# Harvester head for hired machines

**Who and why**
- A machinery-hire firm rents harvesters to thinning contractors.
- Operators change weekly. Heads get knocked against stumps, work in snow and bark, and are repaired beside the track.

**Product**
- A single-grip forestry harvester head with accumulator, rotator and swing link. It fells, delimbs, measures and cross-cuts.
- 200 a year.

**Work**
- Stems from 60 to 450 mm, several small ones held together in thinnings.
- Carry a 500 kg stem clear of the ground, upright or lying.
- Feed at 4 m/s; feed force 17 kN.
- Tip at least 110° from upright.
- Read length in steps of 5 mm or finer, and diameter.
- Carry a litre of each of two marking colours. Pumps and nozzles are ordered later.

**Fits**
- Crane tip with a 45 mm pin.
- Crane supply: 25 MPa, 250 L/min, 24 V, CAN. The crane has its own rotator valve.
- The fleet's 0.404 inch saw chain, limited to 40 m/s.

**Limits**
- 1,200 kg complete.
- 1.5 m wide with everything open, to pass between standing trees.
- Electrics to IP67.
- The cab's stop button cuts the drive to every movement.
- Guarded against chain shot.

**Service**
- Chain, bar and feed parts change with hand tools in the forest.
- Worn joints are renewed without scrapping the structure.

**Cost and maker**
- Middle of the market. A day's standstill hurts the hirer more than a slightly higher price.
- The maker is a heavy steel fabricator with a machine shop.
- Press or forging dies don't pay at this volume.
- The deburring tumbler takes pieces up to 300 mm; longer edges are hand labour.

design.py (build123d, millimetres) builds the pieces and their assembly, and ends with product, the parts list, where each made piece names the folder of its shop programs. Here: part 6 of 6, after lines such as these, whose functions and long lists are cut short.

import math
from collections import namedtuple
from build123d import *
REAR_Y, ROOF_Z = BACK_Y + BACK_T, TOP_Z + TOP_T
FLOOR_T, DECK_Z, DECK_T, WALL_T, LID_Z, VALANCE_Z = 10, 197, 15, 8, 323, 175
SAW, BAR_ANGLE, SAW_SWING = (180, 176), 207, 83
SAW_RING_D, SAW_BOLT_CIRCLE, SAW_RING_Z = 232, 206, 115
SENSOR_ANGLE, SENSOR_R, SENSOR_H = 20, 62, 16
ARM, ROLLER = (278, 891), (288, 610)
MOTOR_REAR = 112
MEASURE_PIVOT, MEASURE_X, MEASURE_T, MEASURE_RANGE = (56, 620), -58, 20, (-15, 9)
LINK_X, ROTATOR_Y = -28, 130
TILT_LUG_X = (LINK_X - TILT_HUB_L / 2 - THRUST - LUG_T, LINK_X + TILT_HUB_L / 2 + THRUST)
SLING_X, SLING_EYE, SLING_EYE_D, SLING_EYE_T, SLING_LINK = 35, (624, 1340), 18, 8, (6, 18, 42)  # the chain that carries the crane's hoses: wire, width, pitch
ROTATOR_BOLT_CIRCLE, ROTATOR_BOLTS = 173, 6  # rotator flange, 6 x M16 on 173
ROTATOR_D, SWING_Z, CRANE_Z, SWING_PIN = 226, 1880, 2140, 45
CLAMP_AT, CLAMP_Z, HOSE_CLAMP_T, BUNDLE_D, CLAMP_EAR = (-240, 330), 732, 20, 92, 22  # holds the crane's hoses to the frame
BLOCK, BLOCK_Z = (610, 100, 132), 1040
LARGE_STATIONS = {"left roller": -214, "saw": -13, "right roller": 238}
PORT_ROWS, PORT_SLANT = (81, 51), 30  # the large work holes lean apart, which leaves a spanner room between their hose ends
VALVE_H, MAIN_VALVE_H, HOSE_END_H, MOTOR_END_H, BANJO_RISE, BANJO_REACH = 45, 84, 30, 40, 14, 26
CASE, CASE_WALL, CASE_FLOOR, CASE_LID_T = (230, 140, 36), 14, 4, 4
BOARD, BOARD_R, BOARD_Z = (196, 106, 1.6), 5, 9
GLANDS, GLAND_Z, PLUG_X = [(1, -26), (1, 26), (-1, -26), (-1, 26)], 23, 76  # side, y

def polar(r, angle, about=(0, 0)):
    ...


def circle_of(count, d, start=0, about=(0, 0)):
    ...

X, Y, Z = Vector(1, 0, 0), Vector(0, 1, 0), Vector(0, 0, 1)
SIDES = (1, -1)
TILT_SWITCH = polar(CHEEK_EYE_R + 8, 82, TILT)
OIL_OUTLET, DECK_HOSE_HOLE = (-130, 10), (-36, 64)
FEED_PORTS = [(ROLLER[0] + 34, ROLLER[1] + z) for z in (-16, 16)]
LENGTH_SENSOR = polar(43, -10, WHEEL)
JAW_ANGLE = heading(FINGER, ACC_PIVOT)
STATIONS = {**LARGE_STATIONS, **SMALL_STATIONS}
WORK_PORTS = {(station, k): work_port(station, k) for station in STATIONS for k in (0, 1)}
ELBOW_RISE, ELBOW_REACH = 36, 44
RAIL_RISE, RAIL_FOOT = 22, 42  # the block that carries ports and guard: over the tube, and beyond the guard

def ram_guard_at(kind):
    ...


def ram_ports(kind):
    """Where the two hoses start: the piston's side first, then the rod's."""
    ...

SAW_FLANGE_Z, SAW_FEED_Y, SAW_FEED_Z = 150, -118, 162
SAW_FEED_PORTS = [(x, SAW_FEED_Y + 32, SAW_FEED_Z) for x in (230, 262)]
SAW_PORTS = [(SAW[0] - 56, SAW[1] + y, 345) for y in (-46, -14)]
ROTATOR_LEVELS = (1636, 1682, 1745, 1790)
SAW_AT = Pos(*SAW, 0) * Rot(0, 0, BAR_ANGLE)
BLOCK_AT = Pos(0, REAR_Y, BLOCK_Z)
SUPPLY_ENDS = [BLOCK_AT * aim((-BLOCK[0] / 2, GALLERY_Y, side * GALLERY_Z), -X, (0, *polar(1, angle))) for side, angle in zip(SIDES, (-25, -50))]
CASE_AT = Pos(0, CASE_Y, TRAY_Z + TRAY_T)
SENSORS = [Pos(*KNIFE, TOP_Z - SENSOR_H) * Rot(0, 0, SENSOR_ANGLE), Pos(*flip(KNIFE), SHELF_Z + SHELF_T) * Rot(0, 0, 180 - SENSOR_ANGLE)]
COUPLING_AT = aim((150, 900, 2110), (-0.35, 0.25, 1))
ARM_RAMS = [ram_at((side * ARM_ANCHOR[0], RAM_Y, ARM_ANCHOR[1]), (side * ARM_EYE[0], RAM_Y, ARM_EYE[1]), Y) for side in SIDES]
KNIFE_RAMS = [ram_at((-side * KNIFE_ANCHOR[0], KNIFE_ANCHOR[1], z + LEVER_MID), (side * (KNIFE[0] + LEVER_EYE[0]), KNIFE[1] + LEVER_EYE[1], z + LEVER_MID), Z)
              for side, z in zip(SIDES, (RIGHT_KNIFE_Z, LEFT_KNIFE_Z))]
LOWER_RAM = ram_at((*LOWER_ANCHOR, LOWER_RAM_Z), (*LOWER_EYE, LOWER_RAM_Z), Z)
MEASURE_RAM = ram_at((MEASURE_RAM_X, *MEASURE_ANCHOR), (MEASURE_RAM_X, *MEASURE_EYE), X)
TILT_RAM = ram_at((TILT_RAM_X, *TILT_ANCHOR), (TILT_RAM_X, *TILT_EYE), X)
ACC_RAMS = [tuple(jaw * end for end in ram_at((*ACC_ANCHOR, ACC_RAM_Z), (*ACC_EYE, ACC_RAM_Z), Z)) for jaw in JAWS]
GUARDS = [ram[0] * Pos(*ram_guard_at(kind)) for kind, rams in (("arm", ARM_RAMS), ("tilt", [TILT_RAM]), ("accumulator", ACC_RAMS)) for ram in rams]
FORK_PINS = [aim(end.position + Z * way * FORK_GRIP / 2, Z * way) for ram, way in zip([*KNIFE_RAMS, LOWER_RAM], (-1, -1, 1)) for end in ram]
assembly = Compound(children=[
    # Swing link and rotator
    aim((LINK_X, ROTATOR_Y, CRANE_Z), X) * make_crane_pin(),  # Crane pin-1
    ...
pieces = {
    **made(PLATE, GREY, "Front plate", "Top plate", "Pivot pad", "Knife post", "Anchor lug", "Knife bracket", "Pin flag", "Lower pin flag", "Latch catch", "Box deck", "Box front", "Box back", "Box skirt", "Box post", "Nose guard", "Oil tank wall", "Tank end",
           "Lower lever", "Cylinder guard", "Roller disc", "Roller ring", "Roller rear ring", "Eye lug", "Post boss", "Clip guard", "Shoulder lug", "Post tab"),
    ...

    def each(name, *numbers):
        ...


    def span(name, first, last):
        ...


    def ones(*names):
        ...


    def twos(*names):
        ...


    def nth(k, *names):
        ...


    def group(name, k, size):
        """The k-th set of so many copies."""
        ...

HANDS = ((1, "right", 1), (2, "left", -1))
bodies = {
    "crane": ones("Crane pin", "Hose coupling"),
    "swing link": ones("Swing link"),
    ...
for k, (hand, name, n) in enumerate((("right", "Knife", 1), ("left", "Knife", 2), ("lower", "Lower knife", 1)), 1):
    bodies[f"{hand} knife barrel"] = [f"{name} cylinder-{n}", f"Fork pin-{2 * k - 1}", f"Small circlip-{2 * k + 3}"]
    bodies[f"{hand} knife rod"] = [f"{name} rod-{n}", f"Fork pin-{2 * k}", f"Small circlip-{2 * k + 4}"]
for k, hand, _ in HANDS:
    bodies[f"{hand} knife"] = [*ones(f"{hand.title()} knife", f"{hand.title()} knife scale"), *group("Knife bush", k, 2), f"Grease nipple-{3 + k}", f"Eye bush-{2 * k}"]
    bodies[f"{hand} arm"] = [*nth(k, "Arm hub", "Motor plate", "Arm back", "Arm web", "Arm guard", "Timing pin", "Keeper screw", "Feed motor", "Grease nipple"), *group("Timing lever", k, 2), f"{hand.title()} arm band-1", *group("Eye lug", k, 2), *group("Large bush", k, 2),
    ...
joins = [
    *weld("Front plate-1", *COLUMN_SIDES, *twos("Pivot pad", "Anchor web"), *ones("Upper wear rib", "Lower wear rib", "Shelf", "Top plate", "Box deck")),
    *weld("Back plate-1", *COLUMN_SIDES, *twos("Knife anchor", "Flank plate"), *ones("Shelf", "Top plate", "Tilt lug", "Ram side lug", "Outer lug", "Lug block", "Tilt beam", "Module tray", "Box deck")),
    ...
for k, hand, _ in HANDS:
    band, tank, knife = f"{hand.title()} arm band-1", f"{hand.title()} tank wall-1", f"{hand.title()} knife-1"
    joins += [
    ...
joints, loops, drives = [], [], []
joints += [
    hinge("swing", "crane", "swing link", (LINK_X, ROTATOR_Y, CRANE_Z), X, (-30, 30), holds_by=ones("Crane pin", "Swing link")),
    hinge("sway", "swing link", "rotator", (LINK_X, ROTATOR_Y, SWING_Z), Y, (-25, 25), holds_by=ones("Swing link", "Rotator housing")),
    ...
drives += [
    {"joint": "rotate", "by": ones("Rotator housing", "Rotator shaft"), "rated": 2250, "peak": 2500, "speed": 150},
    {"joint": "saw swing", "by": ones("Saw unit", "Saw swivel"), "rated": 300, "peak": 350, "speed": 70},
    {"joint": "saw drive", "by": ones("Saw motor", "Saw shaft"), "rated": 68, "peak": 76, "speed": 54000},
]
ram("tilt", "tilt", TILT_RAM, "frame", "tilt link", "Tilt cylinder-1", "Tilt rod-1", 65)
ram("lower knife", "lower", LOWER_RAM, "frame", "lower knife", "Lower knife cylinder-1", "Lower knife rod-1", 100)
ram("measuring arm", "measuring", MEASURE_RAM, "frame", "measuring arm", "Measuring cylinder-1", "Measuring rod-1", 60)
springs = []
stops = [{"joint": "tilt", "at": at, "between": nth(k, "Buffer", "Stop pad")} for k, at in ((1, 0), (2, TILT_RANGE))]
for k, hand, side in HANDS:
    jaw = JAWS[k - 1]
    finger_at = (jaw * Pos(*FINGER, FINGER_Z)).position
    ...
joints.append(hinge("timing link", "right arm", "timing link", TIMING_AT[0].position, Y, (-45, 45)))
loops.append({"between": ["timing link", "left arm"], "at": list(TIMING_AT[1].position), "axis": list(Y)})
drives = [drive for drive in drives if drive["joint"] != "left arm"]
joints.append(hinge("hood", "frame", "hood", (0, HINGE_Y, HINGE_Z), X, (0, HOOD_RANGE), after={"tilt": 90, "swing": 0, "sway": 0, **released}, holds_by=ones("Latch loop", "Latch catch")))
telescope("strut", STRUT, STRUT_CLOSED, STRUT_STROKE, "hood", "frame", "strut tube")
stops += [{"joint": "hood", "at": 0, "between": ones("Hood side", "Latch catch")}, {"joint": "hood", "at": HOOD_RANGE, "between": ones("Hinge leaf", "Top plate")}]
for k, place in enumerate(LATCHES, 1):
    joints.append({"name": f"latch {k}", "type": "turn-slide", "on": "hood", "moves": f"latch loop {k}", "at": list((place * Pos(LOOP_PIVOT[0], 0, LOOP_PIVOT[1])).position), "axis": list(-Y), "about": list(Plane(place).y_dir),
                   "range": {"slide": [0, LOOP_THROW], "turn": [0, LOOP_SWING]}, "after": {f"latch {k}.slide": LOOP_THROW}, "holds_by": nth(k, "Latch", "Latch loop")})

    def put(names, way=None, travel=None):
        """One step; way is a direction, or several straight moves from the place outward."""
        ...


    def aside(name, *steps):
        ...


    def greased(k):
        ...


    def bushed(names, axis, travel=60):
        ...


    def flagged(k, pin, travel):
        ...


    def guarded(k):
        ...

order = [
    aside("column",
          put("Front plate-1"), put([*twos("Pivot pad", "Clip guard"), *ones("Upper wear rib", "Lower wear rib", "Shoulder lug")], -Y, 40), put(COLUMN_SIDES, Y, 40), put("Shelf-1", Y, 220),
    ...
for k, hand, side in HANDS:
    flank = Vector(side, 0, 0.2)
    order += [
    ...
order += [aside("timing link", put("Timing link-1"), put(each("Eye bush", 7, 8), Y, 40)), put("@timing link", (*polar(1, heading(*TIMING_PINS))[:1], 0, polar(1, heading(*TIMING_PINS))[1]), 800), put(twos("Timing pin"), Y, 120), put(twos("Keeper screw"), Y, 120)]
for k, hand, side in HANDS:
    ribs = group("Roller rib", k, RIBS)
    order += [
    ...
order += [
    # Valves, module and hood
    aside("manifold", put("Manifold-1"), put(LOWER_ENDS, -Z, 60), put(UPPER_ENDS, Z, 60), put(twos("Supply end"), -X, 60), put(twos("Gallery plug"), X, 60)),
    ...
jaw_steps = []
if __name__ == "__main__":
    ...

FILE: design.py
    for k, hand, side in HANDS:
        up = Z * side
        out = Vector(side * polar(1, JAW_ANGLE + 190)[0], polar(1, JAW_ANGLE + 190)[1])
        order += [
            aside(f"{hand} jaw", put(f"Jaw plate-{2 * k - 1}"), put(nth(k, "Jaw web", "Long eye boss"), up, 40), put(f"Jaw plate-{2 * k}", up, 40), put(f"Short eye boss-{k}", X * side, 100), put(f"Spring peg-{2 * k - 1}", -up, 50)),
            aside(f"{hand} finger", put(f"Finger hub-{k}"), put(f"Finger-{k}", up, 60), *bushed(group("Small bush", 2 * k, 2), up), put(f"Spring peg-{2 * k}", up, 60), put(f"Finger spring-{k}", -up, 90)),
            aside(f"{hand} jaw cylinder", put(nth(k, "Accumulator cylinder", "Accumulator rod")), put(group("Jaw eye bush", k, 2), up, 60), *guarded(3 + k)),
        ]
        jaw_steps += [put(f"Deck stud-{k}", up, 40), put(f"Stud washer-{k}", -up, 40), put(f"Stud bolt-{k}", -up, 60),
                      put(f"@{hand} jaw cylinder", up, 120), put(f"Medium circlip-{6 + k}", up, 80), greased(19 + k), put(f"@{hand} jaw", X * side, 200), put(f"@{hand} finger", out, 160), put(group("Jaw pin", k, 3), up, 180), put(group("Lock screw", k, 3), up, 60),
                      put(span("Grease nipple", 5 + 3 * k, 7 + 3 * k), up, 60), put(group("Medium shim", k, 3), -up, 30), put(group("Medium circlip", k, 3), -up, 30)]
    order += [
        aside("accumulator", put("Accumulator deck-1"), put(twos("Deck hub"), Z, 120), put("Deck rib-1", Z, 80), put("Deck rib-2", -Z, 80), *bushed(each("Small bush", 1, 2), Z), *bushed(each("Small bush", 5, 6), -Z), *jaw_steps,
              put("Accumulator valve-1", Z, 160), put(twos("Accumulator valve screw"), Z, 160)),
        aside("valve cover", put("Valve cover-1"), put("Valve cover end-1", Y, 60)),
        aside("spacer", put("Accumulator spacer-1"), put(each("Flange dowel", 1, 2), -Z, 60), put(each("Flange dowel", 3, 4), Z, 60)),
        aside("hanger", put("@tilt link"), put("@spacer", Z, 100), put("@accumulator", Z, 200), put("@valve cover", Z, 200), put(each("Cover bolt", 1, 2), X, 60), put(each("Cover bolt", 3, 4), -X, 60),
              put(ones("Rotator housing", "Rotator shaft"), Z, 200), put(span("Rotator screw", 1, ROTATOR_BOLTS), -Z, 220)),
        put("@hanger", Y, 800), *flagged(5, "Tilt pin-1", 300),
        aside("tilt cylinder", put(ones("Tilt cylinder", "Tilt rod")), put(ones("Tilt base bush", "Tilt eye bush"), X, 100), *guarded(3)),
        put("@tilt cylinder", Y, 400), put(ones("Tilt base pin", "Tilt stud"), X, 200), put("Stud screw-1", -X, 220), put("Lock screw-8", X, 80), greased(18), greased(19),
        *(put(copy, [(-9, 0, 0), (0, 400, -100)]) for copy in ones("Large shim", "Large circlip")),
        # On the crane
        put(ones("Swing link", "Crane pin"), Z, 200), put("Rotator pin-1", -Y, 260), *(put(copy, Y * side, 60) for k, _, side in HANDS for copy in nth(k, "Pin cap", "Cap bolt")), put("Hose coupling-1", Z, 100),
    ]


    def carried(route):
        """The places of a route; a name among them is the body that carries those after it."""
        body, places = "frame", []
        for item in route:
            if isinstance(item, str):
                body = item
            else:
                places.append((body, Vector(item)))
        return places

    def cable(d, nodes, finish="black rubber"):
        return {"d": d, "finish": finish, "through": [[on, list(p), list(Vector(way).normalized())] for on, p, way in nodes]}

    def lead(d, *route, start=None, end=None, finish="black rubber"):
        """A cable or sleeve that hangs through places."""
        places = carried(route)
        legs = [(b[1] - a[1]).normalized() for a, b in zip(places, places[1:])]
        ways = [start or legs[0], *(a + b for a, b in zip(legs, legs[1:])), end or legs[-1]]
        return cable(d, [(*place, way) for place, way in zip(places, ways)], finish)

    def hose(d, *route, bend=None):
        """A hose that is laid round corners, on a radius of a little over three diameters."""
        places, r = carried(route), bend or 3.1 * d
        nodes = [(*places[0], places[1][1] - places[0][1])]
        for (_, a), (on, p), (_, b) in zip(places, places[1:], places[2:]):
            u, v = (p - a).normalized(), (b - p).normalized()
            half = math.radians(u.get_angle(v)) / 2
            nodes += [(on, p - u * r * math.tan(half), u), (on, p + (v - u).normalized() * r * (1 / math.cos(half) - 1), u + v), (on, p + v * r * math.tan(half), v)]
        return cable(d, [*nodes, (*places[-1], places[-1][1] - places[-2][1])])

    def shifted(route, by):
        return [item if isinstance(item, str) else Vector(item) + by for item in route]

    def drop(station, k, z):
        """From a hose end under the manifold, straight down to a height."""
        at = (BLOCK_AT * Pos(WORK_PORTS[station, k].at)).position
        return [at - Z * (MOTOR_END_H if station in LARGE_STATIONS else HOSE_END_H), Vector(at.X, at.Y, z)]

    def branch(station, k, x):
        """From a banjo on top of the manifold, sideways as far as x."""
        at = (BLOCK_AT * Pos(WORK_PORTS[station, k].at)).position + Z * BANJO_RISE
        return [at + X * math.copysign(BANJO_REACH, x - at.X), Vector(x, at.Y, at.Z)]

    def into(kind, ends, k, way, reach=0):
        """The last corner and the end of a hose that comes to a cylinder's port from a direction in the cylinder's own axes."""
        x, y, z = ram_ports(kind)[k]
        way = Vector(way).normalized()
        port = Vector(x, y * way.Y, z) + way * (0 if y else 7 if way.Z else 10)
        return [(ends[0] * Pos(port + way * gap)).position for gap in ((reach, 0) if reach else (0,))]

    def spiral_wrap(sleeve, legs, pitch=66, covered=0.85, thick=5, first=0):
        """The wrap's turns along some legs of its sleeve, each as a plain band"""
        nodes = [(Vector(p), Vector(way)) for _, p, way in sleeve["through"][first:first + legs + 1]]
        path = Wire([Edge.make_bezier(a, a + u * (b - a).length / 3, b - v * (b - a).length / 3, b) for (a, u), (b, v) in zip(nodes, nodes[1:])])
        count = round(path.length / pitch)
        return [lead(sleeve["d"] + 2 * thick, sleeve["through"][first][0], path @ (k / count), path @ ((k + covered) / count)) for k in range(count)]

    def sling(at, way):
        """A strap round the bundle, and the chain on which it hangs."""
        wire, width, pitch = SLING_LINK
        top = Vector(SLING_X, *SLING_EYE)
        out = top - at - way * way.dot(top - at)
        foot = at + out.normalized() * (BUNDLE_D / 2 + 6)
        count, down = round((foot - top).length / pitch), (foot - top).normalized()
        links = []
        for k in range(count):
            a, b = (top + (foot - top) * n / count + down * gap for n, gap in ((k, wire / 2), (k + 1, -wire / 2)))
            across = (down.cross(X) if k % 2 else down.cross(X).cross(down)).normalized()
            nodes = [(a + across * width / 2, down), (b + across * width / 2, down), (b + down * width / 2, -across), (b - across * width / 2, -down), (a - across * width / 2, -down), (a - down * width / 2, across)]
            links.append(cable(wire, [("tilt link", *node) for node in [*nodes, nodes[0]]], "zinc steel"))
        return [*links, lead(BUNDLE_D + 16, "tilt link", at - way * 14, at + way * 14, finish="grey fabric")]

    # Hoses: 1 inch for the pump's 250 l/min, 3/4 for the saw's 170, 5/8 for each roller's 125, 1/4 for the cylinders' 25.
    # Hose ends away from the manifold, elbows, tees, clips and the looms' splices and edge guards aren't drawn
    # From the crane: pressure, return and drain hoses and the control cable, in a spiral wrap. The bundle slides in a strap on the link, which lets the rotator turn;
    # under it hangs a loop of twice the span, which lets the head tilt; the clamp on the frame takes its pull.
    upper_run = ["crane", (220, 839, 1892), (360, 760, 1699)]
    wrapped_run = ["tilt link", (462, 700, 1530), (496, 660, 1390), (420, 650, 1240), (150, 690, 1150), (SLING_X, 710, 1100), (-104, 742, 990), "frame", (-196, 790, 790), (-215, 800, 548), (-215, 709, 375)]
    lower_run = [(-220, 560, 335), (-232, 405, 410), (*CLAMP_AT, 590), (*CLAMP_AT, CLAMP_Z + HOSE_CLAMP_T)]
    drain = Vector(-262, 348, 918)
    pipes = [(COUPLING_AT * Pos(*p, -50)).position for p in circle_of(4, 66, 45)]
    down = -Plane(COUPLING_AT).z_dir
    glands = [(CASE_AT * Pos(side * (CASE[0] / 2 + 24), y, GLAND_Z)).position for side, y in GLANDS]
    plugs = [(CASE_AT * Pos(side * PLUG_X, y, BOARD_Z + BOARD[2] + 9)).position for side, y in GLANDS]
    supply = [[(place * Pos(ELBOW_REACH + reach, 0, ELBOW_RISE)).position for reach in (84, 0)] for place in SUPPLY_ENDS]

    def from_crane(d, k, across, *tail):
        high, low = Vector(*polar(30, 45 + 90 * k)), Vector(*across)
        slack = lead(d, "crane", pipes[k], *shifted(upper_run, high), *shifted(wrapped_run[:3], high * 0.8), *wrapped_run[3:], *shifted(lower_run, low), start=down, end=Z)
        return {**slack, "through": slack["through"] + hose(d, low + lower_run[-1], low + lower_run[-1] + Z * 36, *tail)["through"][1:]}

    sleeve = lead(BUNDLE_D, *wrapped_run, *lower_run, start=(0.5, -0.3, -0.85), end=Z)
    cables = [
        sleeve,
        *spiral_wrap(sleeve, 5), *spiral_wrap(sleeve, 3, first=6), *sling(*map(Vector, sleeve["through"][4][1:])),
        *spiral_wrap(lead(102, "crane", (178, 872, 2010), *upper_run[1:], wrapped_run[1]), 3, 96, 0.42),
        from_crane(38, 0, (-12, 20, 0), *supply[0]),
        from_crane(38, 1, (-16, -18, 0), *supply[1]),
        from_crane(19, 2, (20, 14, 0), drain - Z * 40, drain),
        from_crane(9, 3, (20, -16, 0), (-284, 326, 900), (-284, 326, 1130), (-232, glands[2].Y, 1184), glands[2] - X * 30, glands[2] + X * 42, plugs[2]),
    ]
    for k, hand, side in HANDS:
        def at(x, y, z):
            return Vector(side * x, y, z)
        loop = [at(345, 356, 786), f"{hand} arm", at(350, 345, 672), at(ROLLER[0] + 40, 200, ROLLER[1])]
        jacket = hose(62, at(346, 354, 760), *loop[1:], at(ROLLER[0] + 40, 176, ROLLER[1]), bend=90)
        cables += [jacket, *spiral_wrap(jacket, 5, 30, thick=2, first=1)]
        across = [at(300, drain.Y, drain.Z)] if side > 0 else [at(310, 384, 890)]
        cables.append(hose(13, drain, *across, *shifted(loop, Vector(0, 15, -12)), at(ROLLER[0] + 58, 160, ROLLER[1]), at(ROLLER[0] + 58, MOTOR_REAR, ROLLER[1])))  # case drain
        for n, way in enumerate(SIDES):
            # Feed motors
            port = at(FEED_PORTS[n][0], MOTOR_REAR, FEED_PORTS[n][1])
            cables.append(hose(25, *drop(f"{hand} roller", n, 880), *shifted(loop[:3], X * 13 * way), port + Y * 84, port))
            # Arm cylinders and upper knife cylinders, each pair on one valve
            x = 318 + 15 * n
            over = branch("arms", n, x) if side > 0 else [*branch("arms", n, 90), (20, REAR_Y + PORT_ROWS[1 - n], 1152), (-x, REAR_Y + PORT_ROWS[1 - n], 1152)]
            cables.append(hose(12, *over, at(x + 8, 190, 1122), f"{hand} arm barrel", *into("arm", ARM_RAMS[k - 1], n, Y * side, 36)))
            if side > 0:
                over = [*branch("knives", n, (-24, 56)[n]), *([(-24, 204, 1143)] if n == 0 else []), f"{hand} knife barrel", *into("knife", KNIFE_RAMS[0], n, (0.7 - 0.7 * n, 1, 0))]
            else:
                x, y, turn = ((-156, 191, 140), (-170, 207, 20))[n]
                over = [*branch("knives", n, x), (x, y, 1120), (turn, y + 4 - 4 * n, 1120), (turn, y + 4 - 8 * n, 1041), f"{hand} knife barrel", *into("knife", KNIFE_RAMS[1], n, (-1, -0.6, 0))]
            cables.append(hose(12, *over))
            # Accumulator cylinders
            near = [(LINK_X + 20 + 14 * n, 315, 1570), (30, 280 + 8 * n, 1570), (85, 286 + 12 * n, 1580), (150, 280 - 12 * n, 1616)] if side > 0 else [(LINK_X - 40 - 14 * n, 315, 1580), (LINK_X - 42 - 16 * n, 286, 1545), (-105 - 8 * n, 282 - 8 * n, 1492), (-160, 278 - 14 * n, 1466)]
            cables.append(lead(13, "tilt link", *near, f"{hand} jaw barrel", *into("accumulator", ACC_RAMS[k - 1], n, -Y), start=-Y, end=Plane(ACC_RAMS[k - 1][0]).y_dir))

    def down_the_column(x, y=176):
        return [(x, 240, 672), (x, y, 590)]

    # The tilt cylinder turns 128 degrees on its base pin, so its two hoses hang in a loop beside the outer lug, and rise into the foot of its port block
    foot_x, _, foot_z = ram_guard_at("tilt")
    tilt_foot = TILT_RAM[0] * Pos(foot_x - RAIL_FOOT, 0, foot_z - RAIL_RISE / 2) * Rot(0, 25, 0)
    tilt_entry = Plane(tilt_foot).x_dir

    def tilt_loop(out):
        """Through the notch in the hood's chin to the port; out is how far the hose lies outside the middle of the pair."""
        return [(136, 251 - out, 850), (186, 238 - out, 778), (243, 222 - out, 644), (251, 278, 599 - out), "tilt barrel", *((tilt_foot * Pos(-reach, -out, 0)).position for reach in (83, 0))]

    # The saw box comes up against the link's back as the head tilts, so the accumulator's bundle hangs in a loop outside the left cheek.
    # Above the loop it is clipped to the link, and only there is its wrap drawn
    link_loop, link_run = Vector(-176, 412, 510), ["tilt link", (-168, 622, 1000), (-146, 636, 1180), (LINK_X, 628, 1440)]
    loop_in, loop_out = (0, *polar(1, -35)), (0, *polar(1, 72))

    def up_the_link(d, shift, head, tail):
        falling, rising = lead(d, *head, link_loop + shift, end=loop_in), lead(d, *shifted(link_run, shift), *tail, start=loop_out, end=-Y)
        return cable(d, falling["through"] + rising["through"])

    link_sleeve = cable(40, [("frame", link_loop, loop_in), *lead(40, *link_run, start=loop_out, end=Z)["through"]])
    cables += [link_sleeve, *spiral_wrap(link_sleeve, 2, 60, thick=2, first=1)]
    cables.append(hose(13, (30, drain.Y, drain.Z), (30, 240, 850), *down_the_column(30), (30, SAW[1], 378), (SAW[0] - 54, SAW[1], 378)))  # case drain of the saw motor
    cables.append(lead(13, (*OIL_OUTLET, DECK_Z - HOSE_END_H), (-70, 30, 115), (20, 72, 140), (*polar(SAW_RING_D / 2, 215, SAW), 172), start=-Z, end=(*polar(1, 35), 0)))  # chain oil
    for n, way in enumerate(SIDES):
        saw_feed = [(SAW_AT * Pos(SAW_FEED_PORTS[n]) * Pos(0, reach, 0)).position for reach in (88, 0)]
        cables += [
            hose(28, *drop("saw", n, 896), (8 - 30 * n, 240, 812), *down_the_column(8 - 30 * n, 170), (8 - 30 * n, SAW_PORTS[1 - n][1], SAW_PORTS[n][2]), SAW_PORTS[1 - n]),
            hose(13, *drop("saw feed", n, 905), (-120 - 14 * n, 241, 826), (-47 - 14 * n, 241, 726), *down_the_column(-47 - 14 * n), (saw_feed[0].X, saw_feed[0].Y, 300), *saw_feed),
            hose(13, *drop("lower knife", n, 905), (59 - 14 * n, 240, 826), *down_the_column(59 - 14 * n), (30, 100 - 14 * n, 420), (30, 100 - 14 * n, 292), "lower knife barrel", *([(280, 100, 292)] if n == 0 else []), *into("lower", LOWER_RAM, n, ((1, -0.15, 0), (0.3, -1, 0))[n])),
            lead(13, drop("tilt", 1 - n, 908)[0], *tilt_loop(7.5 * way), start=-Z, end=tilt_entry),
            # The measuring cylinder pulls its wheel out, so its rod's side is teed to the line that closes the arms, and its piston's side to the one that opens them
            hose(9, (191 + 11 * n, REAR_Y + PORT_ROWS[n], 1132 - 12 * n), (191 + 11 * n, 204, 1132 - 12 * n), (191 + 11 * n, 196, 990), (191 + 11 * n, 196, 886 - 11 * n), (14 + 11 * n, 194, 886 - 11 * n), "measuring arm barrel", *into("measuring", MEASURE_RAM, n, Z, 32 + 11 * n)),
            up_the_link(13, X * 8 * way, [supply[n][1] + Vector(14, 16, -4), (-290 + 16 * n, 384, 900), (-250 + 14 * n, 404, 760)], [(LINK_X + 18 * way, 580, 1555), (LINK_X + 20 * way, 500, 1585), (LINK_X + 20 * way, 440, 1585)]),
            # The rotator's hoses bow out behind the swing link, with slack for its swing and sway. They come out of the crane's tip; here they start at its pin
            lead(13, "crane", (LINK_X + 12 * way, ROTATOR_Y + 68, CRANE_Z), (LINK_X + 22 * way, 285, 2098), (LINK_X + 48 * way, 342, 2025), "rotator", (LINK_X + 76 * way, 312, 1940), (LINK_X + 78 * way, 232, 1872),
                 (LINK_X + 72 * way, ROTATOR_Y + 72, ROTATOR_LEVELS[3]), start=(0, *polar(1, -20)), end=-Z),
        ]

    # Supply: 24 V, 10 A from the harvester, with its CAN pair and the loop of the cab's stop button, through the crane's cable to J1.
    # Rails: 24 V logic, fused 1 A, for the three proximity and Hall sensors; 5 V, 0.5 A from it, for the controller and both angle sensors;
    # 24 V valve rail, fused 10 A, which runs through the stop button and then through a high-side switch of the controller's: when either opens, all spools centre and every cylinder and motor stands still.
    # Drivers: one low-side MOSFET with a diode for each of 18 solenoids of 0.83 A; J2 and the left loom reach the four left valves and the accumulator's, J3 and the right loom the other four.
    # Inputs: J4 and the sensor loom reach the length sensor, both diameter sensors, the saw's home sensor and the tilt switch. The rotator's valve is the crane's.
    tees = {x: Vector(x * 0.85, 410, 1150) for x in sorted(STATIONS.values())}
    for k, side in ((3, -1), (1, 1)):
        trunk = [(side * 205, 336, 1188), (side * 262, 376, 1168), *list(tees.values())[::-side][:len(tees) // 2]]
        cables.append(lead(9, plugs[k], glands[k] - X * side * 42, glands[k], *trunk, start=(side, 0, 0.5)))
    for name, x in STATIONS.items():
        y, z = (76, 82) if name in LARGE_STATIONS else (66, 70)
        coils = [Vector(x, REAR_Y + BLOCK[1] + y, BLOCK_Z + way * z) for way in SIDES]
        cables += [lead(5, tees[x], coils[0], start=-Z, end=-Y), lead(5, tees[x], (x + 16, 412, BLOCK_Z), coils[1], start=-Z, end=-Y)]
    knife_split, column_split = Vector(170, 204, 1150), Vector(-64, 230, 925)
    cables += [
        up_the_link(6, Y * 11, [(-262, 376, 1168), (-290, 400, 1080), (-272, 392, 900), (-225, 408, 740)], [(LINK_X, 570, 1580), (LINK_X, 500, 1602), (LINK_X, 452, 1640), (LINK_X, 430, 1662)]),
        lead(9, plugs[0], glands[0] - X * 42, glands[0], (190, 262, 1188), (205, 225, 1172), knife_split, (160, 208, 1070), (90, 208, 1000), (-20, 207, 971), (-56, 215, 967), (-64, 228, 948), column_split, start=(1, 0, 0.5)),
        lead(5, knife_split, (215, 172, 1184), (252, 140, 1193), (SENSORS[0] * Pos(SENSOR_R, 11, SENSOR_H / 2)).position),
        lead(5, column_split, (-64, 224, 956), (-76, 211, 968), (-110, 204, 972), (-200, 196, 972), (-256, 146, 972), (SENSORS[1] * Pos(SENSOR_R, -11, SENSOR_H / 2)).position),
        lead(5, column_split, (-64, 226, 880), (-64, 196, 850), "measuring arm", (-66, 130, 820), (MEASURE_X - 7, LENGTH_SENSOR[0] + 5, LENGTH_SENSOR[1])),
        lead(5, column_split, (-76, 232, 952), (-110, 238, 958), (-180, 240, 930), (-238, 244, 880), (-238, 262, 790), (-208, TILT_SWITCH[0], 762), (TILT_LUG_X[0] - 9, *TILT_SWITCH), end=X),
        lead(5, column_split, (-48, 228, 860), (-38, 228, 740), (-38, 200, 630), (-36, 140, 480), (-22, 84, 300), (-20, 84, 200), (-24, 130, 176), (SAW_AT * Pos(175, SAW_FEED_Y + 36, 172)).position),
    ]
    product = {
        "name": "Forestry harvester head",
        "yearly": 200,
        "pieces": pieces,
        "bodies": bodies,
        "joins": joins,
        "joints": joints,
        "loops": loops,
        "stops": stops,
        "springs": springs,
        "bends": [nth(k, "Buffer", "Stop pad") for k in (1, 2)],
        "couples": [{"follows": "nose wheel", "drive": "saw drive", "between": ones("Sprocket", "Nose wheel"), "belt": "Saw chain-1"}],
        "drives": drives,
        "tools": [{"on": "Front plate-1", "at": [0, -150, ROLLER[1]], "payload_kg": 500}],
        "cables": cables,
        "order": order,
        "show": [
            {"move": {"swing": 0, "sway": 0, "right arm": 30, "lower knife": 85, "measuring arm": 8, "rotate": -20}, "seconds": 0.9},
            {"move": {"right arm": 6, "lower knife": 22, "right knife": 42, "left knife": 42, "measuring arm": 0, "right jaw": 70, "left jaw": 70, "rotate": 0}, "seconds": 0.9},
            {"move": {"saw swing": 80, "saw drive": 2160}, "seconds": 1, "steady": True},
            {"move": {"saw swing": 0, "right jaw": 0, "left jaw": 0}, "seconds": 0.6},
            {"move": {"tilt": 90, "rotate": 30, "swing": -4, "sway": 0}, "seconds": 1.8},
            {"move": {"right roller": 900, "left roller": 900, "measuring wheel": 2000}, "seconds": 1.5, "steady": True},
        ],
        "stands": False,
        "mounted": ones("Crane pin", "Hose coupling"),
        "part_of": "forest harvester's crane",
        "spec": {"grams": 1050000, "volts": 24, "ip": 67},
    }
